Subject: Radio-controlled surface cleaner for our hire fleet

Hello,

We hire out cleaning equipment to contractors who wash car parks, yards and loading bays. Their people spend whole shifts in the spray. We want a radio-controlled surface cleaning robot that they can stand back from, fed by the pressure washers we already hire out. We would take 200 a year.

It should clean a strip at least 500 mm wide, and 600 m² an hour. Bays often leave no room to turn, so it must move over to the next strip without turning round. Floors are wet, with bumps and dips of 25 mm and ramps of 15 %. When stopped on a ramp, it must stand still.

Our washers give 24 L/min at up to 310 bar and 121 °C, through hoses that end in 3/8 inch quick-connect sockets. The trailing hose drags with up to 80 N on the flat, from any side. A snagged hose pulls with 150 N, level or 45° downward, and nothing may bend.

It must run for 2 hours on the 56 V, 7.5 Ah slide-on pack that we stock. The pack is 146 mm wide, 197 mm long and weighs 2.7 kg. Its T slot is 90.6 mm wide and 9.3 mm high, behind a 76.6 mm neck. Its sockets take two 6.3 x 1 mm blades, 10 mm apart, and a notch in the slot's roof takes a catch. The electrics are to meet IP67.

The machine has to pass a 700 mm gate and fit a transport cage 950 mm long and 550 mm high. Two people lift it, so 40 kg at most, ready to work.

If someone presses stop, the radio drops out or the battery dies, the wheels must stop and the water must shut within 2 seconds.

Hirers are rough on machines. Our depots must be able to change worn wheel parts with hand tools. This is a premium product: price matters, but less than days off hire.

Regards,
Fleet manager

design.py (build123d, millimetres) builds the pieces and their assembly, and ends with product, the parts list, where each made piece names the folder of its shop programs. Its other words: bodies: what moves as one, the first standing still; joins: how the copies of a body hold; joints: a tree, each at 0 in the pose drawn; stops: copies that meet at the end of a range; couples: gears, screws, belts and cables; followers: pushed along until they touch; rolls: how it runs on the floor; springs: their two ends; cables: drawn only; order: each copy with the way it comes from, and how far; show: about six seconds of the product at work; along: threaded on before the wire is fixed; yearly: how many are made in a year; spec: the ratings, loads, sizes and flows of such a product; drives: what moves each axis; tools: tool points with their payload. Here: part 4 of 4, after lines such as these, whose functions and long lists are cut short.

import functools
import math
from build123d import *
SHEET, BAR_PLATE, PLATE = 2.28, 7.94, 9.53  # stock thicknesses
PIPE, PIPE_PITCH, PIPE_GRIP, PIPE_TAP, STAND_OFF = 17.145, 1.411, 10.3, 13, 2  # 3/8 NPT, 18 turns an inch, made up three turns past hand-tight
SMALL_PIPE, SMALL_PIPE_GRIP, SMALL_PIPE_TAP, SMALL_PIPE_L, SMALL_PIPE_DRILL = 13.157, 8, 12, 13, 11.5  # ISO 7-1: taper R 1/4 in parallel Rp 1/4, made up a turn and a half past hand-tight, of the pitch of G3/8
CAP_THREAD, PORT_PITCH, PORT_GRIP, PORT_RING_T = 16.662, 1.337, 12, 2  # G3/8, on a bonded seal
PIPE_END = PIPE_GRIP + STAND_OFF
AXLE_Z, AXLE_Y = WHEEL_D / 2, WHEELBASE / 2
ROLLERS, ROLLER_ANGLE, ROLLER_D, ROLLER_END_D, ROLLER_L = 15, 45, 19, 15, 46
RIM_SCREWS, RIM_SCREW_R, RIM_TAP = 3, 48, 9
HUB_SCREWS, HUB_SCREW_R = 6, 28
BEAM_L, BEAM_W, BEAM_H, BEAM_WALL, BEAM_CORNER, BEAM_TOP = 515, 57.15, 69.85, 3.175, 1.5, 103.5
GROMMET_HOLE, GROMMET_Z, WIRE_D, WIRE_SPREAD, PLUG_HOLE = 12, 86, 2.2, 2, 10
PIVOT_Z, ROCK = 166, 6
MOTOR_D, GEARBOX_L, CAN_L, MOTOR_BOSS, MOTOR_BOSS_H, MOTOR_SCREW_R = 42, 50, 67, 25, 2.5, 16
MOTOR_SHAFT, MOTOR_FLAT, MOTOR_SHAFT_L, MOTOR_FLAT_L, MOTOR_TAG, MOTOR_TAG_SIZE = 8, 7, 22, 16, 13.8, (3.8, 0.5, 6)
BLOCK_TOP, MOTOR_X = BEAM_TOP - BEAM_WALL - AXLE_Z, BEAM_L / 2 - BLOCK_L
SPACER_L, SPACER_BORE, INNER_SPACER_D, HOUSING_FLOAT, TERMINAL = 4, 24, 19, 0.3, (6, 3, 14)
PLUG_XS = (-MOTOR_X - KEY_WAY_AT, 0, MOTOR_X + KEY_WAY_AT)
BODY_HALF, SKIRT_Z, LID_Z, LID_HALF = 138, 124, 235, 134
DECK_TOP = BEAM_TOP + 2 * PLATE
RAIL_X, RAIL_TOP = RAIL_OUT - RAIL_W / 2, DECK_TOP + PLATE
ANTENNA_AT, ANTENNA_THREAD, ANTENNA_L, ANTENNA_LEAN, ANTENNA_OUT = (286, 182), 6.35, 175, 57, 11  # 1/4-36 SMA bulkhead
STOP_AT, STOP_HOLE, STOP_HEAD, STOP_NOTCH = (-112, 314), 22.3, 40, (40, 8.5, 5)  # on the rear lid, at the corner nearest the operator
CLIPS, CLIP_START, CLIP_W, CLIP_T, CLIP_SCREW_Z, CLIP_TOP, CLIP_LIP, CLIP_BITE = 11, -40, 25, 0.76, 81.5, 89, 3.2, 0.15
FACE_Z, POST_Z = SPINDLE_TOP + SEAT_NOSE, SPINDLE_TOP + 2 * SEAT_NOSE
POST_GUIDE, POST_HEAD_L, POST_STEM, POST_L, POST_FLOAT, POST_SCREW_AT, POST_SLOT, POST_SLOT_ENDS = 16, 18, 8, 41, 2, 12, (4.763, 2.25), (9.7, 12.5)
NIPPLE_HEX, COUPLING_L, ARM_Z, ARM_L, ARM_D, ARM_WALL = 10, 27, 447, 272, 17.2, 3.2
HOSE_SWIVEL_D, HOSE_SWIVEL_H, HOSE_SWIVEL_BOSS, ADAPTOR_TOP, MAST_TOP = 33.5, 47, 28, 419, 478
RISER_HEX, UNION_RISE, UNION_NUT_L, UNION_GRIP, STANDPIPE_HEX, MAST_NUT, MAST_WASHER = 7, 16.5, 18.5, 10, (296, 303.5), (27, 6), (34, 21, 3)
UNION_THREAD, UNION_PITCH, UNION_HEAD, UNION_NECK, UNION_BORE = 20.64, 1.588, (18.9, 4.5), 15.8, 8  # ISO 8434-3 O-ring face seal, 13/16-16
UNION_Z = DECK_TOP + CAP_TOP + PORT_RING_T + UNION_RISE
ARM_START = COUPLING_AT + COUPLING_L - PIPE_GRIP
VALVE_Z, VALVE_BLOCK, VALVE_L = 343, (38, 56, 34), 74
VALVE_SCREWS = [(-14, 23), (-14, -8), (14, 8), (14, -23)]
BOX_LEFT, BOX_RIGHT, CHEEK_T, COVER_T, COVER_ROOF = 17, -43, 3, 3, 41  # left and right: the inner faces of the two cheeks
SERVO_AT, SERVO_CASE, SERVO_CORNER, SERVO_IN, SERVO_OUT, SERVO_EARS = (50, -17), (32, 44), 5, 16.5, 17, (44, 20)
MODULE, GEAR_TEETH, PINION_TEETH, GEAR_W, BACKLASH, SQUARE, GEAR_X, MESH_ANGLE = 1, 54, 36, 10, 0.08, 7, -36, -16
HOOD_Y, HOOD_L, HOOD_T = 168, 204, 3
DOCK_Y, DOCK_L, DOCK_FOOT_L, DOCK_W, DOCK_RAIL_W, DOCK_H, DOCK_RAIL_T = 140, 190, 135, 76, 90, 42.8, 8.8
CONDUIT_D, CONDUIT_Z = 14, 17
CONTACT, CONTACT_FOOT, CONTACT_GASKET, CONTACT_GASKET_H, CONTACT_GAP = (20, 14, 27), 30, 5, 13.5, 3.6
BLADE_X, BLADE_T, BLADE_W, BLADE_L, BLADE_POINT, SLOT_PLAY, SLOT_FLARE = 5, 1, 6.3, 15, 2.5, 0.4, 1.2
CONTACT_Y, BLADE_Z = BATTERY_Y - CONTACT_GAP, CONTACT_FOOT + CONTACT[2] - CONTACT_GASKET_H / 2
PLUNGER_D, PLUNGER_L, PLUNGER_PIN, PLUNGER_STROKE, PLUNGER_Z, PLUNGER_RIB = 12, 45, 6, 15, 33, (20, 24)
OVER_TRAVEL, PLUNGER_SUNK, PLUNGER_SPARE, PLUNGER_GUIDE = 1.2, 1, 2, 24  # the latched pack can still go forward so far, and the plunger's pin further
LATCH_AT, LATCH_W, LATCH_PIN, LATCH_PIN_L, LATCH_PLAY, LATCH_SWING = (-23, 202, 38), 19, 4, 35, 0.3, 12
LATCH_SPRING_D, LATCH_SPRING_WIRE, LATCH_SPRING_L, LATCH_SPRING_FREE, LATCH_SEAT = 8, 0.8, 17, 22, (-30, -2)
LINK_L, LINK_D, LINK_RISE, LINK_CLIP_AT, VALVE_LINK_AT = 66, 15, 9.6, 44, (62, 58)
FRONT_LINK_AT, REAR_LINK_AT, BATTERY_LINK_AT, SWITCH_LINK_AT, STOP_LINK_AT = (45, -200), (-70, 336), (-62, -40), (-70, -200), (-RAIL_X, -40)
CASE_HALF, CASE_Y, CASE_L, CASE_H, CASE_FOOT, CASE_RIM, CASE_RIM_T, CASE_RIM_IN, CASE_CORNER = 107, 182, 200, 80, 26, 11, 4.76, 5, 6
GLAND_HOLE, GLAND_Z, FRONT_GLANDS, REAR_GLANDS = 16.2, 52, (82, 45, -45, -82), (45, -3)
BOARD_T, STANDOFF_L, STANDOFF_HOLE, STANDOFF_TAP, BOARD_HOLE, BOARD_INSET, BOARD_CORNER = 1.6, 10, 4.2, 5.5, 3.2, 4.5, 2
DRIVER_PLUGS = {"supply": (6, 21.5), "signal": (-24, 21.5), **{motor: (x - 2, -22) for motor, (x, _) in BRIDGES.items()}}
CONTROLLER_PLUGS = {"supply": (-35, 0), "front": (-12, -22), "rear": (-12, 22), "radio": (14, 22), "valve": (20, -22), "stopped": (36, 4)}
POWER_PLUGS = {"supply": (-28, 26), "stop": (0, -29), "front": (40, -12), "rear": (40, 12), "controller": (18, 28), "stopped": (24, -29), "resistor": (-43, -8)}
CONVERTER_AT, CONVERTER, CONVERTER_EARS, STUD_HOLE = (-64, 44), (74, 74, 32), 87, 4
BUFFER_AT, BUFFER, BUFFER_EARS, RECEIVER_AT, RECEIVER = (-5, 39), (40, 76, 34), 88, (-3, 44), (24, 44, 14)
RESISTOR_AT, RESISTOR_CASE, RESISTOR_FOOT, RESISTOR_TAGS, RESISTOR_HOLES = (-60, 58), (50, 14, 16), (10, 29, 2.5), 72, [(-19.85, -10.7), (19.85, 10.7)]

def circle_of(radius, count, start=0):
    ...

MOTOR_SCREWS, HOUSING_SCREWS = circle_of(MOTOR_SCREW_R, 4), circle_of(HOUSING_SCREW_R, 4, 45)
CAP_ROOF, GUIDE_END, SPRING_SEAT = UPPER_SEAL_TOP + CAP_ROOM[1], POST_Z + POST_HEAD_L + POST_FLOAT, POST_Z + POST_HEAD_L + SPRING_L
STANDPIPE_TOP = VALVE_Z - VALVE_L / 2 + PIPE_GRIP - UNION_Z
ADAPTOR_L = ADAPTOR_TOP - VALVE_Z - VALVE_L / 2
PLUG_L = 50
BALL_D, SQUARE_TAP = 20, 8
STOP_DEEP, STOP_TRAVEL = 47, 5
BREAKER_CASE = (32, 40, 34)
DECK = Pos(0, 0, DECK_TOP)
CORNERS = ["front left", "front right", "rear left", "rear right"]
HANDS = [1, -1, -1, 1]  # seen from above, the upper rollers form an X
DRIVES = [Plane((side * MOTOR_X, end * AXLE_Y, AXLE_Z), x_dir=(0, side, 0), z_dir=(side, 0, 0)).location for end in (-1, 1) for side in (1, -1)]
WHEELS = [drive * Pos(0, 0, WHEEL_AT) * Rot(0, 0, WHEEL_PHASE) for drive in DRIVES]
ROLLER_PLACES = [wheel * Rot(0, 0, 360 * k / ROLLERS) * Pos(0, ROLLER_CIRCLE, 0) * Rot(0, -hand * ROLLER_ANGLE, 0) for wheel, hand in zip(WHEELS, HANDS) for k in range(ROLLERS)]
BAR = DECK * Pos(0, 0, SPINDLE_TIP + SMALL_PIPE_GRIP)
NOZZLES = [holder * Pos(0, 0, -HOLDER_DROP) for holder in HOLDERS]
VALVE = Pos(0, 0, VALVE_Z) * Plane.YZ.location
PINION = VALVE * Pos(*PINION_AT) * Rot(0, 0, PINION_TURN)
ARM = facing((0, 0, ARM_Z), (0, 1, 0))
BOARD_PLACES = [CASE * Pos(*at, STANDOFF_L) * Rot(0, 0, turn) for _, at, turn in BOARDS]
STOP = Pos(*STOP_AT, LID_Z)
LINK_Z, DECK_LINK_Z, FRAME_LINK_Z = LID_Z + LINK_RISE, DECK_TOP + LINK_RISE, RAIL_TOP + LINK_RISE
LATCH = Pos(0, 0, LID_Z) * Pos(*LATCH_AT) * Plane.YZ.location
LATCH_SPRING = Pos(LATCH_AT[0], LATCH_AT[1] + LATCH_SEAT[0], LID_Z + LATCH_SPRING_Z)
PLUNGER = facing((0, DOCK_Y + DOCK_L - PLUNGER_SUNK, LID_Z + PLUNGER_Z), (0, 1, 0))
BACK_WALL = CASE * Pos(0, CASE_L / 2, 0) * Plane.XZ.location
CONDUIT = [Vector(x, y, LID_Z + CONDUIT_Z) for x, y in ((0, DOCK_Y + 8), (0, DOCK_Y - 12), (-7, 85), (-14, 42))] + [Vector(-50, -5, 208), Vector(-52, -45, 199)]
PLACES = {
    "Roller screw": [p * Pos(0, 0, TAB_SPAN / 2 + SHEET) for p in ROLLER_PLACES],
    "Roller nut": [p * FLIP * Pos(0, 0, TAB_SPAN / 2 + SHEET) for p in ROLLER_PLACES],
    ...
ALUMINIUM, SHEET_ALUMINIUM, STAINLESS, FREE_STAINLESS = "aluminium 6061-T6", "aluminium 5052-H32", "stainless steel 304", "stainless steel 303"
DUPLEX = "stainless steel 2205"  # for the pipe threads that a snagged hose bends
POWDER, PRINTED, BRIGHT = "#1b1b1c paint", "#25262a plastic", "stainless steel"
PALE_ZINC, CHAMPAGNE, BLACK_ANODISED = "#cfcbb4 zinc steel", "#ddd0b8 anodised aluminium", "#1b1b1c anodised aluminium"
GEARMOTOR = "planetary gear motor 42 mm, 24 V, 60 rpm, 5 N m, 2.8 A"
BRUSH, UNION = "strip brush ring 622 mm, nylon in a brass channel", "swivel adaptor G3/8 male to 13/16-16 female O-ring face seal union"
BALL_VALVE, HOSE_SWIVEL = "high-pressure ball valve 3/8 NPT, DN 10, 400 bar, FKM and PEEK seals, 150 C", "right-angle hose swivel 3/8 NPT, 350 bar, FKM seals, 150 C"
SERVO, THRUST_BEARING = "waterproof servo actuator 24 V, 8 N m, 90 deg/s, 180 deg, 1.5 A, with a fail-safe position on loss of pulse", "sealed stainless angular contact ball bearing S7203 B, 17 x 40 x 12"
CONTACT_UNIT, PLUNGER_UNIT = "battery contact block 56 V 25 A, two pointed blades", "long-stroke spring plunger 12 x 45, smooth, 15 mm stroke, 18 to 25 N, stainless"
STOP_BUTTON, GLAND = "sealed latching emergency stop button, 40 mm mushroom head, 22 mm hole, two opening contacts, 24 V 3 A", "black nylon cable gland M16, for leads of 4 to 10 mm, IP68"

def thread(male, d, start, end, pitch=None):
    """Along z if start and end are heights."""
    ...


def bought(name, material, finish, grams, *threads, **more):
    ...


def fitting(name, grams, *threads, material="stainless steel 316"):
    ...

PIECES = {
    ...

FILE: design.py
    "Motor terminal": bought("insulated push-on receptacle for a 3.8 x 0.5 tag, 0.75 mm2", "brass", "red plastic", 0.7),
    "Gearbox": bought(GEARMOTOR, "steel and zinc", "steel", 350, *[thread(False, 4, (*at, 0), (*at, -8)) for at in MOTOR_SCREWS]),
    "Motor": bought(GEARMOTOR, "zinc steel", "grey zinc steel", 340), "Motor shaft": bought(GEARMOTOR, "steel C45", "steel", 11.8),
    "Bore circlip": bought("bore circlip DIN 472 28 x 1.2, groove 29.4 x 1.3", "spring steel", "blackened spring steel", 1.8, flexible=True),
    "Shaft circlip": bought("shaft circlip DIN 471 15 x 1, groove 14.3 x 1.1", "spring steel", "blackened spring steel", 0.7, flexible=True),
    "Spindle circlip": bought("shaft circlip DIN 471 17 x 1, groove 16.2 x 1.1, stainless", "stainless spring steel 301", BRIGHT, 0.8, flexible=True),
    # the wheels' seals turn their sprung lips outward, to the water, and are packed with grease behind
    "Shaft seal": bought("rotary shaft seal 17 x 30 x 7, type A, nbr, stainless garter spring", "rubber", "black rubber", 7.4),
    "Key": bought("parallel key DIN6885 A 4 x 4 x 16, stainless", "stainless steel 316", BRIGHT, 1.9),
    "Thrust bearing inner": bought(THRUST_BEARING, "stainless steel 420", BRIGHT, 20), "Thrust bearing outer": bought(THRUST_BEARING, "stainless steel 420", BRIGHT, 45),
    "Brush channel": bought(BRUSH, "brass", "brass", 620), "Bristles": bought(BRUSH, "PA6", "#24140f plastic", 260),
    "Spindle seal": bought("rotary shaft seal 17 x 30 x 7, type A, FKM", "rubber FKM", "black rubber", 8), "Collar seal": bought("rotary shaft seal 22 x 35 x 7, type A, FKM", "rubber FKM", "black rubber", 10),
    "Seal seat": bought("silicon carbide seal ring for rotary unions, 5.5 x 9 x 7, ground to 9.03 +0.005 for shrinking in", "silicon carbide", "dark grey plastic", 1),
    "Seal O-ring": {"bought": "ORING 8x1.5", "material": "rubber FKM", "finish": "black rubber"},  # 90 Shore A
    # two size 03 tips pass 24 L/min at 310 bar, and lift the robot with 98 N; a washer of another flow takes other tips
    "Nozzle": bought("flat fan nozzle R 1/4, 25 deg, size 03, 350 bar", "stainless steel 420", BRIGHT, 19, thread(True, SMALL_PIPE, -STAND_OFF, SMALL_PIPE_GRIP, PORT_PITCH)),
    "Riser ring": bought("bonded seal G3/8, 17.3 x 23.8 x 2, stainless ring with an FKM lip, 350 bar", "stainless steel 316", BRIGHT, 3),
    "Riser nipple": fitting(UNION, 45, thread(True, CAP_THREAD, 0, -PORT_GRIP, PORT_PITCH)), "Union nut": fitting(UNION, 22, thread(False, UNION_THREAD, UNION_NUT_L, UNION_NUT_L - UNION_GRIP - 3, UNION_PITCH)),
    "Union O-ring": {"bought": "ORING 12.42x1.78", "material": "rubber FKM", "finish": "black rubber"},  # 90 Shore A
    "Arm nipple": fitting("hexagon nipple 3/8 NPT, 24 across flats", 62, thread(True, PIPE, 0, -PIPE_END), thread(True, PIPE, NIPPLE_HEX, NIPPLE_HEX + PIPE_END), material=DUPLEX),
    "Bulkhead nipple": fitting("bulkhead connector 13/16-16 O-ring face seal to 3/8 NPT male", 138, thread(True, UNION_THREAD, 0, STANDPIPE_HEX[0] - UNION_Z, UNION_PITCH), thread(True, PIPE, STANDPIPE_TOP - PIPE_END, STANDPIPE_TOP), material=DUPLEX),
    "Mast nut": bought("bulkhead lock nut 13/16-16, 27 across flats", "stainless steel 316", BRIGHT, 14, thread(False, UNION_THREAD, 0, MAST_NUT[1], UNION_PITCH)),
    "Coupling": fitting("coupling 3/8 NPT", 32, thread(False, PIPE, 0, PIPE_TAP), thread(False, PIPE, COUPLING_L, COUPLING_L - PIPE_TAP)),
    "Adaptor": fitting("adaptor 3/8 NPT male to female", 72, thread(True, PIPE, 0, -PIPE_GRIP), thread(False, PIPE, ADAPTOR_L, ADAPTOR_L - PIPE_TAP), material=DUPLEX),
    "Inlet plug": fitting("quick-connect plug 3/8 inch, 3/8 NPT female", 56, thread(False, PIPE, 0, PIPE_TAP)),
    "Hose swivel stem": bought(HOSE_SWIVEL, "stainless steel 316", BRIGHT, 110, thread(True, PIPE, ADAPTOR_TOP - ARM_Z, ADAPTOR_TOP - ARM_Z - PIPE_GRIP)),
    "Hose swivel body": bought(HOSE_SWIVEL, "stainless steel 316", "chrome", 260, thread(False, PIPE, (0, HOSE_SWIVEL_BOSS, 0), (0, HOSE_SWIVEL_BOSS - PIPE_TAP, 0))),
    "Valve body": bought(BALL_VALVE, "stainless steel 316", BRIGHT, 520, *[thread(False, PIPE, (0, end * VALVE_L / 2, 0), (0, end * (VALVE_L / 2 - PIPE_TAP), 0)) for end in (1, -1)],
                         *[thread(False, 4, (*at, side * BOX_LEFT), (*at, side * (BOX_LEFT - 9))) for at in VALVE_SCREWS for side in (1, -1)]),
    "Valve ball": bought(BALL_VALVE, "stainless steel 316", BRIGHT, 35, thread(False, 4, GEAR_X, GEAR_X + SQUARE_TAP + 1)),
    "Servo case": bought(SERVO, "aluminium", "#3a3d42 paint", 210), "Servo output": bought(SERVO, "steel", "steel", 12, thread(False, 4, GEAR_X, GEAR_X + SQUARE_TAP + 1)),
    "Cheek tie": bought("hexagon standoff M3 x 60, female-female, 5.5 across flats", "aluminium", BLACK_ANODISED, 4, thread(False, 3, 0, 10), thread(False, 3, BOX_LEFT - BOX_RIGHT, BOX_LEFT - BOX_RIGHT - 10)),
    "Battery": bought("lithium-ion battery pack 56 V, 7.5 Ah, slide-on, with protection circuit and thermistor", "PC-ABS V0", "#1e211e plastic", 2700),
    "Contact block": bought(CONTACT_UNIT, "PA6-GF30 V0", "black plastic", 10), "Contact blade": bought(CONTACT_UNIT, "brass", "brass", 2.2),
    "Plunger case": bought(PLUNGER_UNIT, FREE_STAINLESS, BRIGHT, 24), "Plunger pin": bought(PLUNGER_UNIT, FREE_STAINLESS, BRIGHT, 5.5),
    "Cable tie": bought("cable tie 2.5 x 100, nylon, 80 N", "pa6", "black plastic", 0.2, flexible=True),
    "Latch pin": bought("grooved pin ISO 8745 4 x 35, stainless", STAINLESS, BRIGHT, 3.4),
    "Standoff": bought("blind self-clinching standoff M3 x 10, 4.2 mm hole", STAINLESS, BRIGHT, 0.8, thread(False, 3, STANDOFF_L, STANDOFF_L - STANDOFF_TAP)),
    "Heat pad": bought("soft silicone thermal gap pad 20 x 20 x 9, 3 W/mK", "silicone", "light blue rubber", 10),
    "Gasket stop": bought("spacer 4.2 x 6 x 2, stainless", STAINLESS, BRIGHT, 0.2),
    "Gland": bought(GLAND, "pa6", "black plastic", 6.4, thread(True, 16, 0, -8, 1.5)), "Gland nut": bought(GLAND, "pa6", "black plastic", 1.3, thread(False, 16, 0, 5, 1.5)),
    "Converter": bought("potted DC-DC converter 30 to 60 V in, 24 V 20 A out, IP67", "aluminium", "aluminium", 320),
    "Buffer": bought("potted supercapacitor buffer module 24 V, 2 A for 5 s, with blocking diode, 35 V at most", "PBT-GF30 V0", "black plastic", 150),
    "Brake resistor": bought("aluminium-housed resistor 15 ohm 50 W", "aluminium", "gold anodised aluminium", 32),
    "Receiver": bought("radio receiver 2.4 GHz, 8 channels, PPM, 5 V 0.1 A, with failsafe", "ABS", "black plastic", 14),
    "Antenna": bought("hinged whip antenna 2.4 GHz on an SMA bulkhead", "TPE", "#1b1b1c plastic", 24, thread(True, ANTENNA_THREAD, 0, -9, 0.706)),
    "Antenna nut": bought("SMA bulkhead nut 1/4-36", "brass", "brass", 0.5, thread(False, ANTENNA_THREAD, 0, 2, 0.706)),
    "Stop button body": bought(STOP_BUTTON, "pa6", "black plastic", 14, thread(True, 22, -13, -0.5, 1.5)), "Stop button head": bought(STOP_BUTTON, "pa6", "red plastic", 9),
    "Stop button contacts": bought(STOP_BUTTON, "pa6", "grey plastic", 17), "Stop button nut": bought(STOP_BUTTON, "pa6", "grey plastic", 4, thread(False, 22, 0, 6, 1.5)),
    "Main switch": bought("sealed toggle circuit breaker (main switch and fuse), 2 poles, 80 V DC 15 A", "PBT-GF30 V0", "black plastic", 62, thread(True, 12, 0, 10, 0.75)),
    "Main switch nut": bought("panel nut M12 x 0.75", STAINLESS, BRIGHT, 2.5, thread(False, 12, 0, 3, 0.75)),
    "Valve connector": bought("keyed in-line connector, 3 poles, 60 V 5 A, IP68", "pa6", "black plastic", 18),
    "Beam connector": bought("keyed in-line connector, 4 poles, 60 V 5 A, IP68", "pa6", "black plastic", 20),
    "Battery connector": bought("keyed in-line connector, 2 poles, 60 V 20 A, IP68", "pa6", "black plastic", 22),
    "Switch connector": bought("keyed in-line connector, 2 poles, second coding, 60 V 20 A, IP68", "pa6", "black plastic", 22),
    "Stop connector": bought("keyed in-line connector, 4 poles, second coding, 60 V 5 A, IP68", "pa6", "black plastic", 20),
    "Connector clip": bought("self-adhesive cable clip 15 mm", "pa6", "black plastic", 2, flexible=True),
}


def some(name, count, index=0):
    """The index-th run of so many copies."""
    return [f"{name}-{index * count + k + 1}" for k in range(count)]


def each(name):
    return some(name, len(PLACES[name]))


def share(index, counts):
    return [copy for name, count in counts.items() for copy in some(name, count, index)]


def spot(place, z=0):
    return [round(v, 3) for v in (place * Pos(0, 0, z)).position]


def axis_of(place, sign=1):
    return [round(sign * v, 6) + 0 for v in place.z_axis.direction]


def put(copies, way, travel):
    return {"put": [copies] if isinstance(copies, str) else copies, "from": list(way), "travel": travel}


def fit(name, travel, ways=1, index=0):
    """Steps that put in a share of the small parts of that name, each along its own axis."""
    count, steps = len(PLACES[name]) // ways, {}
    for copy, place in zip(some(name, count, index), PLACES[name][index * count:]):
        steps.setdefault(tuple(axis_of(place)), []).append(copy)
    return [put(copies, way, travel) for way, copies in steps.items()]


def group(name, first, *steps):
    return {"group": name, "steps": [{"put": [first] if isinstance(first, str) else first}, *steps]}


ABOVE, BELOW, AHEAD, BEHIND, LEFT, RIGHT = (0, 0, 1), (0, 0, -1), (0, -1, 0), (0, 1, 0), (1, 0, 0), (-1, 0, 0)
DRIVE_FIXED = {"Motor block": 1, "Gearbox": 1, "Motor": 1, "Motor terminal": 2, "Motor screw": 4, "Flange O-ring": 1, "Bearing housing": 1, "Housing screw": 4, "Wheel bearing outer": 2, "Bearing spacer": 1, "Bore circlip": 1, "Shaft seal": 1}
DRIVE_TURNING = {"Motor shaft": 1, "Wheel bearing inner": 2, "Inner spacer": 1, "Wheel shaft": 1, "Shaft circlip": 1, "Set screw": 2, "Key": 1, "Wheel hub": 1, "Shaft washer": 1, "Shaft screw": 1,
                 "Wheel rim": 1, "Plate screw": 2 * RIM_SCREWS, "Hub screw": HUB_SCREWS, "Roller axle": ROLLERS, "Roller screw": ROLLERS, "Roller nut": ROLLERS}
WHEEL_PLATES = [some(f"{'Left' if hand > 0 else 'Right'} hand wheel plate", 2, HANDS[:k].count(hand)) for k, hand in enumerate(HANDS)]
CONNECTORS = ["Valve connector-1", "Battery connector-1", *some("Beam connector", 2), "Switch connector-1", "Stop connector-1"]
WHEEL_NAMES = [f"{corner} wheel" for corner in CORNERS]
ROLLER_NAMES = [f"{corner} roller {k + 1}" for corner in CORNERS for k in range(ROLLERS)]


def drive_steps(k):
    out, back, n = axis_of(DRIVES[k]), axis_of(DRIVES[k], -1), k + 1
    bearings = list(zip(some("Wheel bearing outer", 2, k), some("Wheel bearing inner", 2, k)))
    return [group(f"shaft {n}", f"Wheel shaft-{n}", put(list(bearings[1]), back, 48), put(f"Inner spacer-{n}", back, 42), put(f"Bearing spacer-{n}", back, 42), put(list(bearings[0]), back, 38),
                  put(f"Shaft circlip-{n}", back, 32)),
            group(f"cartridge {n}", f"Bearing housing-{n}", put(f"@shaft {n}", out, 60), put(f"Bore circlip-{n}", out, 40), put(f"Shaft seal-{n}", out, 35)),
            group(f"drive {n}", f"Motor block-{n}", put([f"Gearbox-{n}", f"Motor-{n}", f"Motor shaft-{n}"], back, 28), *fit("Motor screw", 40, 4, k), *fit("Flange O-ring", 5, 4, k), put(f"@cartridge {n}", out, 35),
                  *fit("Set screw", 42, 4, k), *fit("Housing screw", 40, 4, k), *fit("Key", 10, 4, k), *fit("Motor terminal", 8, 4, k))]


def wheel_steps(k):
    """Each roller is moulded on its core, takes its axle, and drops between two tabs."""
    out, back, n = axis_of(DRIVES[k]), axis_of(DRIVES[k], -1), k + 1
    steps = [put(WHEEL_PLATES[k][0], out, 25), put(WHEEL_PLATES[k][1], back, 25), *fit("Plate screw", 14, 4, k)]
    for r in range(k * ROLLERS, (k + 1) * ROLLERS):
        place = ROLLER_PLACES[r]
        steps += [put(f"@roller {r + 1}", [round(v, 6) for v in place.y_axis.direction], 25), put(f"Roller screw-{r + 1}", axis_of(place), 65), put(f"Roller nut-{r + 1}", axis_of(place, -1), 9)]
    rollers = [group(f"roller {r + 1}", f"Roller core-{r + 1}", *[put(f"{name}-{r + 1}", axis_of(ROLLER_PLACES[r]), 52) for name in ("Roller", "Roller axle")]) for r in range(k * ROLLERS, (k + 1) * ROLLERS)]
    return [*rollers, group(f"wheel {n}", f"Wheel rim-{n}", *steps, put(f"Wheel hub-{n}", back, 40), *fit("Hub screw", 42, 4, k)),
            put(f"@wheel {n}", out, 55), *fit("Shaft washer", 25, 4, k), *fit("Shaft screw", 32, 4, k)]


def beam_steps(k, *more):
    return group(f"beam {k + 1}", f"Beam tube-{k + 1}", *fit("Grommet", 12, 2, k), put(f"@drive {2 * k + 1}", LEFT, 165), put(f"@drive {2 * k + 2}", RIGHT, 165), *fit("Beam plug", 9, 2, k), *fit("Beam vent", 9, 2, k), *more)


def panel_steps(side):
    """The clinch parts of the left panel, 0, or the right one."""
    return [put(copy, axis_of(place, way), travel) for name, way, travel in (("Clinch nut", 1, 6), ("Panel stud", -1, 14)) for copy, place in list(zip(each(name), PLACES[name]))[side::2]]


def bearing_pair(name):
    return [f"{name} bearing outer-1", f"{name} bearing inner-1"]


ORDER = [
    # the welded frame
    {"put": ["Beam plate-2"]}, put(some("Rail", 2), AHEAD, 20), put(["Front bulkhead-1", "Rear bulkhead-1"], ABOVE, 20), put("Pivot sleeve-1", BEHIND, 20), put("Bridge leg-1", LEFT, 20), put("Bridge leg-2", RIGHT, 20), put("Bridge bar-1", ABOVE, 20),
    *fit("Pivot bush", 22),
    # deck, swivel and spray bar
    group("brush", ["Brush channel-1", "Bristles-1"], *[put(f"Brush clip-{k + 1}", (*at, 0), 25) for k, at in enumerate(circle_of(1, CLIPS, CLIP_START))]),
    group("spray bar", "Bar hub-1", put("Spray tube-1", LEFT, 12), put("Spray tube-2", RIGHT, 12), put("Nozzle holder-1", LEFT, 12), put("Nozzle holder-2", RIGHT, 12),
          *[put(f"Nozzle-{k + 1}", axis_of(place, -1), 16) for k, place in enumerate(NOZZLES)]),
    group("seal post", "Seal post-1", put("Seal seat-2", BELOW, 9)),
    group("swivel cap", "Swivel cap-1", put("Seal O-ring-1", ABOVE, 25), put("Seal spring-1", BELOW, 45), put("@seal post", BELOW, 55), *fit("Post screw", 14), put("Collar seal-1", BELOW, 10),
          put("Riser ring-1", ABOVE, 6), put(["Riser nipple-1", "Union nut-1"], ABOVE, 16)),
    # the carbide ring is shrunk into the bare spindle, lapped and washed; the sealed bearings go on cold, with the collar on a ring anvil that clears the lapped face
    group("spindle", "Spindle-1", put("Seal seat-1", ABOVE, 9), put(bearing_pair("Thrust"), BELOW, 75), put("Spindle spacer-1", BELOW, 65), put("Swivel spacer-1", BELOW, 65),
          put(bearing_pair("Swivel"), BELOW, 50), put("Spindle circlip-1", BELOW, 38)),
    group("swivel", "Swivel housing-1", put("@spindle", ABOVE, 80), put("Spindle seal-1", BELOW, 33), put("@swivel cap", ABOVE, 16), *fit("Cap screw", 25)),
    group("deck", "Deck shell-1", put("@swivel", ABOVE, 40), put("Backing plate-1", BELOW, 55), *fit("Swivel bolt", 25), *fit("Swivel nut", 50), *fit("Spare screw", 16), *fit("Spare nut", 55),
          put("@spray bar", BELOW, 45), put("@brush", BELOW, 22), *fit("Clip screw", 16), *fit("Clip nut", 12)),
    put("@deck", BELOW, 160), *fit("Deck washer", 40), *fit("Deck screw", 40),
    # beams with their drives
    *[step for k in range(4) for step in drive_steps(k)],
    group("pivot", "Beam plate-1", put(some("Pivot ear", 2), ABOVE, 15), put("Pivot rod-1", BEHIND, 55)),
    beam_steps(0, put("@pivot", ABOVE, 15), *fit("Front beam screw", 25)), put("@beam 1", AHEAD, 70), *fit("Pivot washer", 15), *fit("Pivot screw", 22),
    beam_steps(1), put(some("Beam riser", 2), BELOW, 15), put("@beam 2", BELOW, 30), *fit("Rear beam screw", 45),
    # electronics
    put([f"Connector clip-{k}" for k in range(2, len(CONNECTORS) + 1)], ABOVE, 20), {"put": [CONNECTORS[1], CONNECTORS[-1]], "path": [[0, 0, 25], [0, -70, 0], [0, 0, 150]]}, put(CONNECTORS[2:-1], ABOVE, 120),
    group("case", "Case tray-1", put(["Case front-1", "Case back-1"], ABOVE, 85), put("Case rim-1", ABOVE, 15), *[put(each(name), BELOW, 16) for name in ("Standoff", "Stud")], *fit("Gland", 12), *fit("Gland nut", 9),
          put(each("Resistor stud"), BEHIND, 12), put(["Converter-1", "Buffer-1"], ABOVE, 12), *fit("Converter nut", 12), put("Brake resistor-1", AHEAD, 12), {"put": each("Resistor nut"), "path": [[0, -25, 0], [0, 0, 60]]},
          put("Receiver-1", ABOVE, 55), *fit("Heat pad", 90), put([*some("Driver board", 2), "Controller board-1", "Power board-1"], ABOVE, 20), *fit("Board screw", 12),
          put("Case gasket-1", ABOVE, 10), *fit("Gasket stop", 10), put("Case lid-1", ABOVE, 10), *fit("Case screw", 14)),
    put("@case", ABOVE, 110), *fit("Case foot screw", 14),
    # panels and lids
    group("left side", "Left panel-1", *panel_steps(0), put("Antenna-1", LEFT, 14), put("Antenna nut-1", RIGHT, 12)),
    group("right side", "Right panel-1", *panel_steps(1), put("Main switch-1", LEFT, 32), put("Main switch nut-1", RIGHT, 28)),
    put("@left side", ABOVE, 120), put("@right side", ABOVE, 120),
    # dock, lids and battery
    group("battery", "Battery-1", put("Hood half-1", AHEAD, 105), put("Hood half-2", BEHIND, 105), put("Hood end-1", AHEAD, 12), put("Hood end-2", BEHIND, 12), *fit("Hood screw", 13)),
    group("dock", "Dock-1", put(["Contact block-1", *some("Contact blade", 2)], ABOVE, 20), put("Contact gasket-1", BEHIND, 16), put(["Plunger case-1", "Plunger pin-1"], BEHIND, 50),
          put("Latch spring-1", ABOVE, 30), put("Latch-1", ABOVE, 20), put("Latch pin-1", RIGHT, 42)),
    group("rear lid", "Rear lid-1", put("@dock", ABOVE, 15), *fit("Dock screw", 20), put("Connector clip-1", ABOVE, 12), put("Valve connector-1", ABOVE, 20),
          put(["Stop button body-1", "Stop button head-1"], ABOVE, 18), put("Stop button nut-1", BELOW, 18), put("Stop button contacts-1", BELOW, 12)),
    put("@rear lid", ABOVE, 115), {"put": ["Cable tie-1"], "in_place": "tied"}, {"put": ["Front lid-1"], "path": [[0, 0, 12], [0, -12, 0], [0, 0, 95]]}, *fit("Lid screw", 12), *fit("End screw", 15),
    # mast, valve box and hose arm
    group("servo", "Left cheek-1", put(["Servo case-1", "Servo output-1"], LEFT, 60), *fit("Servo screw", 16), *fit("Servo nut", 10)),
    group("mast", "Bulkhead nipple-1", put(["Valve body-1", "Valve ball-1"], ABOVE, 18), put("Mast nut-2", BELOW, 45), put("Mast saddle-1", BELOW, 40), put("Union O-ring-1", BELOW, 5),
          put("@servo", LEFT, 60), *fit("Valve screw", 14),
          put("Gear plate-1", RIGHT, 24), *fit("Gear plate screw", 16), put("Valve gear-1", RIGHT, 14), put("Servo pinion-1", RIGHT, 14), *fit("Gear washer", 8), *fit("Gear screw", 12),
          put("Cheek tie-1", RIGHT, 65), put("Valve cover-1", RIGHT, 65), put("Right cheek-1", RIGHT, 14), *fit("Cover screw", 13), *fit("Cheek screw", 11),
          *fit("Foot screw", 18), *[{"put": some("Foot nut", 2, k), "path": [[-9 * side, 0, 0], [0, 0, -40]]} for k, side in enumerate((1, -1))],
          put("Valve lever-1", RIGHT, 8), *fit("Lever washer", 5), *fit("Lever screw", 28),
          put("Adaptor-1", ABOVE, 22), put(["Hose swivel stem-1", "Hose swivel body-1"], ABOVE, 16), *[put(copy, BEHIND, 16) for copy in ("Arm nipple-1", "Coupling-1", "Hose arm-1", "Inlet plug-1")]),
    # the union is tightened first; then the upper lock nut is run down by hand, and the lower one and the feet are tightened
    put("Mast washer-1", AHEAD, 40), put("Mast nut-1", AHEAD, 40), put("@mast", ABOVE, 40),
    *[step for k in range(4) for step in wheel_steps(k)],
    put("@battery", BEHIND, 170),  # it presses the latch down as it goes on
]

JOINS = [
    # TIG welds; their beads aren't drawn
    *[[other, rail, "weld"] for other in ("Front bulkhead-1", "Beam plate-2") for rail in some("Rail", 2)], ["Rear bulkhead-1", "Beam plate-2", "weld"], ["Pivot sleeve-1", "Front bulkhead-1", "weld"],
    *[[f"Bridge leg-{k}", other, "weld"] for k in (1, 2) for other in (f"Rail-{k}", "Bridge bar-1")],
    *[[ear, other, "weld"] for ear in some("Pivot ear", 2) for other in ("Beam plate-1", "Pivot rod-1")],
    *[[wall, other, "weld"] for wall in ("Case front-1", "Case back-1") for other in ("Case tray-1", "Case rim-1")], ["Case rim-1", "Case tray-1", "weld"],
    *[[f"Spray tube-{k}", other, "weld"] for k in (1, 2) for other in ("Bar hub-1", f"Nozzle holder-{k}")],
    # press fits; the bought part brings the interference
    *[[bush, "Pivot sleeve-1", "press"] for bush in each("Pivot bush")],
    *[[copy, f"Bearing housing-{k + 1}", "press"] for k in range(4) for copy in (*some("Wheel bearing outer", 2, k), f"Shaft seal-{k + 1}")],
    *[[copy, f"Wheel shaft-{k + 1}", "press"] for k in range(4) for copy in some("Wheel bearing inner", 2, k)],
    *[[copy, seat, "press"] for name in ("Swivel", "Thrust") for copy, seat in zip(bearing_pair(name), ("Swivel housing-1", "Spindle-1"))],
    ["Seal seat-1", "Spindle-1", "press"], ["Seal seat-2", "Seal post-1", "press"],  # shrunk in
    ["Latch pin-1", "Dock-1", "press"], ["Spindle seal-1", "Swivel housing-1", "press"], ["Collar seal-1", "Swivel cap-1", "press"],
    *[[terminal, f"Motor-{k // 2 + 1}", "press"] for k, terminal in enumerate(each("Motor terminal"))],
    *[[copy, f"{('Left', 'Right')[k % 2]} panel-1", "press"] for k, copy in enumerate(each("Clinch nut") + each("Panel stud"))],
    *[[copy, "Case tray-1", "press"] for copy in each("Standoff") + each("Stud")], *[[copy, "Case back-1", "press"] for copy in each("Resistor stud")],
    *[[f"Roller-{k + 1}", f"Roller core-{k + 1}", "overmould"] for k in range(len(ROLLER_PLACES))],
    *[[clip, "Brush channel-1", "clamp"] for clip in some("Brush clip", CLIPS)],
    *[[f"Connector clip-{k + 1}", link, "clamp"] for k, link in enumerate(CONNECTORS)],
    # epoxy; the hood's halves are solvent-welded
    ["Contact block-1", "Dock-1", "glue"], ["Plunger case-1", "Dock-1", "glue"], ["Hood half-1", "Hood half-2", "glue"],
    # adhesive tape
    *[[copy, "Case tray-1", "glue"] for copy in each("Heat pad")], ["Receiver-1", "Buffer-1", "glue"], ["Contact gasket-1", "Contact block-1", "glue"],
    *[[f"Connector clip-{k + 1}", seat, "glue"] for k, seat in enumerate(("Rear lid-1", "Deck shell-1", "Deck shell-1", "Beam plate-2", "Deck shell-1", "Rail-2"))],
    # screws in tapped metal have medium threadlocker, taper threads sealant, and the motor blocks a bed of sealant; none of these is listed
]


def cable(d, finish, corners, moving=0, body="front beam"):
    """A cable through its corners, rounded to a little over three diameters; the first few corners ride on a moving body."""
    spots = [Vector(*c) for c in corners]
    ways = [(b - a).normalized() for a, b in zip(spots, spots[1:])]
    through = [(0, spots[0], ways[0])]
    for k in range(1, len(spots) - 1):
        lead = 3.05 * d * math.tan(math.radians(ways[k - 1].get_angle(ways[k])) / 2)
        through += [(k, spots[k] - ways[k - 1] * lead, ways[k - 1]), (k, spots[k] + ways[k] * lead, ways[k])][lead < 0.01:]
    through.append((len(spots) - 1, spots[-1], ways[-1]))
    return {"d": d, "finish": finish, "through": [[body if k < moving else "frame", [round(v, 2) for v in p], [round(v, 4) for v in way]] for k, p, way in through]}


def plug(board, name):
    at = (DRIVER_PLUGS, DRIVER_PLUGS, CONTROLLER_PLUGS, POWER_PLUGS)[board][name]
    return spot(BOARD_PLACES[board] * Pos(*at, BOARD_T))


def arch(d, start, end, z):
    return cable(d, "black rubber", [start, (*start[:2], z), (*end[:2], z), end])


GLAND_LEVEL, CORE_SPREAD, LEAD_END = RAIL_TOP + GLAND_Z, 1.2, CASE_L / 2 - 9


def spread(way, end, side, pole, by):
    return [(x + side * by, y + end * pole * CORE_SPREAD, z + pole * by) for x, y, z in way]


def wire_colour(pole):
    return "red plastic" if pole > 0 else "black plastic"


def motor_wires(end, side, pole):
    """From a motor's terminal through the grommet to the beam's connector, and from the four-core lead's end, inside the box, to the driver.
    The loop that lets a drive be drawn out of its beam and unplugged isn't drawn"""
    y, out, x = end * AXLE_Y, end * (AXLE_Y - BEAM_W / 2 - 6.5), FRONT_GLANDS[1]
    tag, socket = AXLE_Z + pole * MOTOR_TAG, plug(end > 0, "left" if side * end < 0 else "right")
    inside = [(side * (MOTOR_X - GEARBOX_L - CAN_L - 0.5 - TERMINAL[2]), y, tag), (side * WIRE_SPREAD, y, tag), (side * WIRE_SPREAD, y - end * 9 * (pole + 1), GROMMET_Z + pole * WIRE_SPREAD)]
    under = DECK_TOP + PLATE / 2
    way = [(0, out, GROMMET_Z), (32, out, under), (x, -275, under), (x, -240, DECK_LINK_Z), (*FRONT_LINK_AT, DECK_LINK_Z)] if end < 0 else \
        [(0, out, GROMMET_Z), (0, out + 2, FRAME_LINK_Z), (-85, 321, FRAME_LINK_Z), (-85, REAR_LINK_AT[1], FRAME_LINK_Z), (*REAR_LINK_AT, FRAME_LINK_Z)]
    tail, pin = [(x, CASE_Y + end * reach, GLAND_LEVEL) for reach in (LEAD_END, LEAD_END - 9)], (socket[0] + 2 * pole, socket[1])
    return [cable(WIRE_D, wire_colour(pole), [*inside, *spread(way, end, side, pole, WIRE_SPREAD)], 4 if end < 0 else 0),
            cable(WIRE_D, wire_colour(pole), [*spread(tail, end, side, pole, CORE_SPREAD), (*pin, 165), (*pin, socket[2])])]

def resistor_wire(pole):
    x, y, z = spot(BACK_WALL * Pos(*RESISTOR_AT, SHEET) * Pos(pole * (RESISTOR_TAGS / 2 - 2), 0, RESISTOR_CASE[2] / 2 + 1))
    socket = Vector(*plug(3, "resistor")) + Vector(0, 4 * pole, 0)
    return cable(WIRE_D, wire_colour(pole), [(x, y, z), (x, y - 22, z), (socket.X, y - 45, z - 4 * pole), (socket.X, socket.Y, z - 4 * pole), socket])


def link_ends(at, z=DECK_LINK_Z):
    return (*at, z), (at[0], at[1] + LINK_L, z)


CONVERTER_TOP, BUFFER_TOP = RAIL_TOP + SHEET + CONVERTER[2], RAIL_TOP + SHEET + BUFFER[2]
BREAKER_BACK, BLADE_TAIL = SHEET - BODY_HALF + BREAKER_CASE[2], (CONTACT_Y - CONTACT[1] / 2, LID_Z + CONTACT_FOOT)
VALVE_PLUG, STOP_PLUG, ANTENNA_PLUG = plug(2, "valve"), plug(3, "stop"), (RECEIVER_AT[0], CASE_Y + RECEIVER_AT[1] + RECEIVER[1] / 2, BUFFER_TOP + RECEIVER[2] - 3)
BATTERY_LINK, SWITCH_LINK, STOP_LINK = link_ends(BATTERY_LINK_AT), link_ends(SWITCH_LINK_AT), link_ends(STOP_LINK_AT, FRAME_LINK_Z)
# 56 V, 15 A: battery, contact block, 2 x 1.5 mm2 in conduit, connector under the lids' gap, main switch and breaker, connector, 2 x 1.5 mm2, converter (11 A at most).
# 24 V, 20 A: converter, 2 x 2.5 mm2, power board. Each outlet there has its own fuse: 7.5 A for each driver board (2 x 1.5 mm2), 3 A for the controller and PERMIT, 3 A for relay loop and chopper.
# From 27.0 V, and down to 26.2, the chopper turns the motors' braking power, up to 49 W, into heat in the brake resistor (2 x 0.75 mm2).
# Each gearmotor (2.8 A rated, limited to 3.6 A) has one DRV8874 bridge, one relay, and a red and a black 0.75 mm2 wire through its beam's connector; there are no holding brakes and no encoders.
# The stop button has two contacts (4 x 0.5 mm2, through its connector). One feeds the four relays, which without it part each motor from its bridge and brake it on a resistor.
# The other gives PERMIT, without which the bridges sleep and a gate blocks the servo's pulse. Both reach the drivers in their supply leads, and the controller by a two-core lead.
# 24 V, 2 A, through the buffer: controller board, and from it the servo (supply and pulse, 3 x 0.5 mm2, through the connector on the lid). The servo's fail-safe position is shut.
# PERMIT is fed from the buffer's input, by a third core of its lead, and the controller measures its own supply. The buffer holds 240 J, and the 1.5 s stroke takes 54 J.
# So the valve begins to shut at once on a stop, on loss of radio, and on loss of the battery, its fuse or the buffer's lead. If the servo or its own lead fails, the hand lever shuts it.
# The controller also stops the wheels and shuts the valve when the body rolls or pitches quickly by 3 degrees, or leans by 12: before the front beam meets its stop, and before a hose can pull it over.
# 5 V, 0.5 A: the controller's regulator, for the receiver, and through 3.3 V for processor and tilt sensor. Five-core leads carry the commands to the drivers; a coaxial lead, with an SMA plug at the panel, joins receiver and antenna.
CABLES = [
    *[cable(3, wire_colour(pole), [(pole * BLADE_X, *BLADE_TAIL), (pole * BLADE_X, BLADE_TAIL[0], CONDUIT[0].Z), CONDUIT[0] + Vector(pole * BLADE_X, 0, 0)]) for pole in (1, -1)],
    cable(CONDUIT_D, "black plastic", CONDUIT),
    cable(6, "black rubber", [CONDUIT[-1], (-54, -90, 189), (BATTERY_LINK_AT[0], -90, DECK_LINK_Z), BATTERY_LINK[0]]),
    cable(6, "black rubber", [BATTERY_LINK[1], (BATTERY_LINK_AT[0], 48, DECK_LINK_Z), (-68, 48, 190), (-72, -72, 190), (BREAKER_BACK, -72, 190)]),
    cable(6, "black rubber", [(BREAKER_BACK, -88, 170), (-78, -88, 170), (-76, -130, 184), (-74, -225, 184), (SWITCH_LINK_AT[0], -225, DECK_LINK_Z), SWITCH_LINK[0]]),
    cable(6, "black rubber", [SWITCH_LINK[1], (SWITCH_LINK_AT[0], -115, DECK_LINK_Z), (FRONT_GLANDS[3], -70, 150), (FRONT_GLANDS[3], 0, 160), (FRONT_GLANDS[3], 35, GLAND_LEVEL),
                              (FRONT_GLANDS[3], 105, GLAND_LEVEL), *[(-90, y, z) for y, z in ((140, GLAND_LEVEL + 0.8), (205, GLAND_LEVEL + 0.8), (205, CONVERTER_TOP))]]),
    arch(7, (-50, 205, CONVERTER_TOP), plug(3, "supply"), 200),
    arch(7, plug(3, "front"), plug(0, "supply"), 190), arch(7, plug(3, "rear"), plug(1, "supply"), 201), *[resistor_wire(pole) for pole in (1, -1)],
    arch(4, plug(3, "controller"), (-17, 190, BUFFER_TOP), 184), arch(4, (-3, 196, BUFFER_TOP), plug(2, "supply"), 184),
    arch(3.5, plug(2, "front"), plug(0, "signal"), 172), arch(3.5, plug(2, "rear"), plug(1, "signal"), 172),
    arch(3, (RECEIVER_AT[0], 212, BUFFER_TOP + RECEIVER[2]), plug(2, "radio"), 192), arch(3, plug(3, "stopped"), plug(2, "stopped"), 208),
    cable(5, "black rubber", [spot(STOP, -STOP_DEEP), (*STOP_AT, 172), (STOP_AT[0], 46, 172), (STOP_LINK_AT[0], 46, FRAME_LINK_Z), STOP_LINK[1]]),
    cable(5, "black rubber", [STOP_LINK[0], (STOP_LINK_AT[0], -58, FRAME_LINK_Z), (FRONT_GLANDS[2], -58, FRAME_LINK_Z), (FRONT_GLANDS[2], 10, 150), (FRONT_GLANDS[2], 40, GLAND_LEVEL),
                              (FRONT_GLANDS[2], STOP_PLUG[1] + 5, GLAND_LEVEL), (*STOP_PLUG[:2], 160), STOP_PLUG]),
    cable(5, "black rubber", [(34, 48, VALVE_Z + SERVO_AT[1] - SERVO_CASE[1] / 2), (38, 53, 293), (VALVE_LINK_AT[0], 146, 276), (VALVE_LINK_AT[0], 146, LINK_Z), (VALVE_LINK_AT[0], VALVE_LINK_AT[1] + LINK_L, LINK_Z)]),
    cable(5, "black rubber", [(*VALVE_LINK_AT, LINK_Z), (VALVE_LINK_AT[0], 24, LINK_Z), (FRONT_GLANDS[0], 24, GLAND_LEVEL), (FRONT_GLANDS[0], VALVE_PLUG[1], GLAND_LEVEL), VALVE_PLUG]),
    cable(4, "black rubber", [ANTENNA_PLUG, (ANTENNA_PLUG[0], ANTENNA_PLUG[1] + 4, ANTENNA_PLUG[2]), (REAR_GLANDS[1], 268, GLAND_LEVEL), (REAR_GLANDS[1], 322, GLAND_LEVEL), (20, 322, 198), (92, 322, 198),
                              (116, 322, ANTENNA_AT[1]), (116, *ANTENNA_AT), (BODY_HALF - 9, *ANTENNA_AT)]),
    cable(6.5, "black rubber", [(FRONT_GLANDS[1], y, z) for y, z in ((FRONT_LINK_AT[1] + LINK_L, DECK_LINK_Z), (-105, DECK_LINK_Z), (-70, 146), (0, 146), (40, GLAND_LEVEL), (CASE_Y - LEAD_END, GLAND_LEVEL))]),
    cable(6.5, "black rubber", [(REAR_LINK_AT[0] + LINK_L, REAR_LINK_AT[1], FRAME_LINK_Z), *[(REAR_GLANDS[0], REAR_LINK_AT[1], z) for z in (FRAME_LINK_Z, GLAND_LEVEL)], (REAR_GLANDS[0], CASE_Y + LEAD_END, GLAND_LEVEL)]),
    *[wire for end in (-1, 1) for side in (1, -1) for pole in (1, -1) for wire in motor_wires(end, side, pole)],
]


def hinge(name, on, at, axis, **more):
    return {"name": name, "type": "hinge", "on": on, "moves": name, "at": list(at), "axis": list(axis), **more}


def slide(name, at, axis, travel, back=0, **more):
    return {"name": name, "type": "slide", "on": "frame", "moves": name, "at": list(at), "axis": list(axis), "range": [-back, travel], **more}


product = {
    "name": "Lavo Bot surface cleaning robot",
    "yearly": 200,
    "pieces": PIECES,
    "bodies": {
        "frame": ["Rail-1"],
        "front beam": ["Beam tube-1", "Beam plate-1", *some("Pivot ear", 2), "Pivot rod-1", "Pivot washer-1", "Pivot screw-1", "Grommet-1", "Beam vent-1", *some("Beam plug", len(PLUG_XS)), *each("Front beam screw"), *share(0, DRIVE_FIXED), *share(1, DRIVE_FIXED)],
        **{name: [*share(k, DRIVE_TURNING), *WHEEL_PLATES[k]] for k, name in enumerate(WHEEL_NAMES)},
        **{name: [f"Roller-{k + 1}", f"Roller core-{k + 1}"] for k, name in enumerate(ROLLER_NAMES)},
        "spray bar": ["Spindle-1", "Spindle circlip-1", "Seal seat-1", "Swivel bearing inner-1", "Thrust bearing inner-1", "Spindle spacer-1", "Bar hub-1", *share(0, {"Spray tube": 2, "Nozzle holder": 2, "Nozzle": 2})],
        "hose arm": ["Hose swivel body-1", "Arm nipple-1", "Coupling-1", "Hose arm-1", "Inlet plug-1"],
        "valve": ["Valve ball-1", "Valve gear-1", "Valve lever-1", "Lever washer-1", "Lever screw-1"],
        "servo": ["Servo output-1", "Servo pinion-1", "Gear washer-1", "Gear screw-1"],
        "battery": ["Battery-1", *some("Hood half", 2), *some("Hood end", 2), *each("Hood screw")],
        "seal post": ["Seal post-1", "Seal seat-2"],
        "plunger": ["Plunger pin-1"],
        "latch": ["Latch-1"],
        "stop button": ["Stop button head-1"],
    },
    "joins": JOINS,
    "joints": [
        hinge("front beam", "frame", (0, -AXLE_Y, PIVOT_Z), BEHIND, range=[-ROCK, ROCK]),  # it rocks to keep all four wheels on uneven ground
        *[hinge(name, "front beam" if k < 2 else "frame", spot(WHEELS[k]), LEFT) for k, name in enumerate(WHEEL_NAMES)],
        *[hinge(name, WHEEL_NAMES[k // ROLLERS], spot(place), axis_of(place)) for k, (name, place) in enumerate(zip(ROLLER_NAMES, ROLLER_PLACES))],
        hinge("spray bar", "frame", spot(BAR), ABOVE),
        hinge("hose arm", "frame", (0, 0, ARM_Z), ABOVE),
        hinge("valve", "frame", spot(VALVE), LEFT, range=[0, 90]),
        hinge("servo", "frame", spot(PINION), LEFT),
        hinge("latch", "frame", spot(LATCH), LEFT, range=[0, LATCH_SWING]),
        slide("plunger", spot(PLUNGER), BEHIND, PLUNGER_STROKE - PLUNGER_SPARE, PLUNGER_SPARE),
        slide("battery", (0, HOOD_Y, LID_Z + DOCK_H), BEHIND, 170, OVER_TRAVEL, comes_out=True, after={"latch": LATCH_SWING}, holds_by=["Latch-1", "Battery-1"]),
        slide("seal post", spot(DECK, POST_Z), ABOVE, POST_FLOAT),
        slide("stop button", spot(STOP), BELOW, STOP_TRAVEL),
    ],
    "stops": [{"joint": "front beam", "at": -ROCK, "between": ["Beam plate-1", "Rail-1"]}, {"joint": "front beam", "at": ROCK, "between": ["Beam plate-1", "Rail-2"]},
              {"joint": "battery", "at": -OVER_TRAVEL, "between": ["Battery-1", "Dock-1"]},
              *[{"joint": "latch", "at": at, "between": ["Latch-1", "Dock-1"]} for at in (0, LATCH_SWING)]],
    "followers": [{"joint": "plunger", "between": ["Plunger pin-1", "Battery-1"], "toward": 1}],
    "springs": [{"copy": "Seal spring-1", "from": ["seal post", spot(DECK, POST_Z + POST_HEAD_L)], "to": ["frame", spot(DECK, SPRING_SEAT)]},
                {"copy": "Latch spring-1", "from": ["frame", spot(LATCH_SPRING)], "to": ["latch", spot(LATCH_SPRING, LATCH_SPRING_L)]}],
    "couples": [{"follows": "servo", "drive": "valve", "ratio": -GEAR_TEETH / PINION_TEETH, "between": ["Servo pinion-1", "Valve gear-1"]}],
    "drives": [*[{"joint": name, "by": [f"Gearbox-{k + 1}", f"Motor shaft-{k + 1}"], "rated": 5, "peak": 6.4, "speed": 360} for k, name in enumerate(WHEEL_NAMES)],
               {"joint": "valve", "by": ["Servo case-1", "Servo output-1"], "rated": 11, "peak": 11, "speed": 60}],
    "tools": [{"on": "Inlet plug-1", "at": spot(ARM, ARM_START + ARM_L - PIPE_GRIP + PLUG_L), "payload_kg": 1}],  # the metre of filled hose that hangs from the arm
    "rolls": {"along": list(AHEAD), "wheels": [[name, *some("Roller", ROLLERS, k)] for k, name in enumerate(WHEEL_NAMES)]},
    "cables": CABLES,
    "order": ORDER,
    "show": [
        {"move": {"valve": 90}, "seconds": 1.5},
        {"move": {"roll": 500, "spray bar": 1440, "hose arm": 40}, "seconds": 2, "steady": True},
        {"move": {"roll": 650, "spray bar": 2160, "hose arm": -30}, "seconds": 1, "steady": True},
        {"move": {"roll": 100, "spray bar": 3600, "hose arm": 180}, "seconds": 2, "steady": True},
        {"move": {"valve": 0, "spray bar": 3780}, "seconds": 1.5},
    ],
    "spec": {
        "size": [660, 864, 457], "grams": 37600,
        "volts": 56, "watts": 170, "run_hours": 2, "ip": 67,
        # 150 N is a snagged hose; with the jets on, the wheels grip up to about 106 N on wet concrete, which is the pull that it may tow aft, and the nose lifts at about 150 N
        # from the side it may tow 90 N: a rear wheel lifts at 105 N, and trips the tilt cut-off
        "loads": [{"on": "Hose swivel body-1", "newtons": 150, "way": list(BEHIND), "at": [0, 0, ARM_Z]},
                  {"on": "Inlet plug-1", "newtons": 150, "way": [0, 0.707, -0.707], "at": spot(ARM, ARM_START + ARM_L)}, {"in": "Spray tube-1", "bar": 310}, {"in": "Hose arm-1", "bar": 310}, {"in": "Swivel cap-1", "bar": 310}, {"in": "Bar hub-1", "bar": 310}],
        "flows": [{"of": "water", "bar": 310, "in": spot(ARM, ARM_START + ARM_L - PIPE_GRIP + PLUG_L - 3), "out": spot(NOZZLES[0], -2), "open": {"valve": 90}, "shut": {"valve": 0}, "bore": 5}],
    },
}
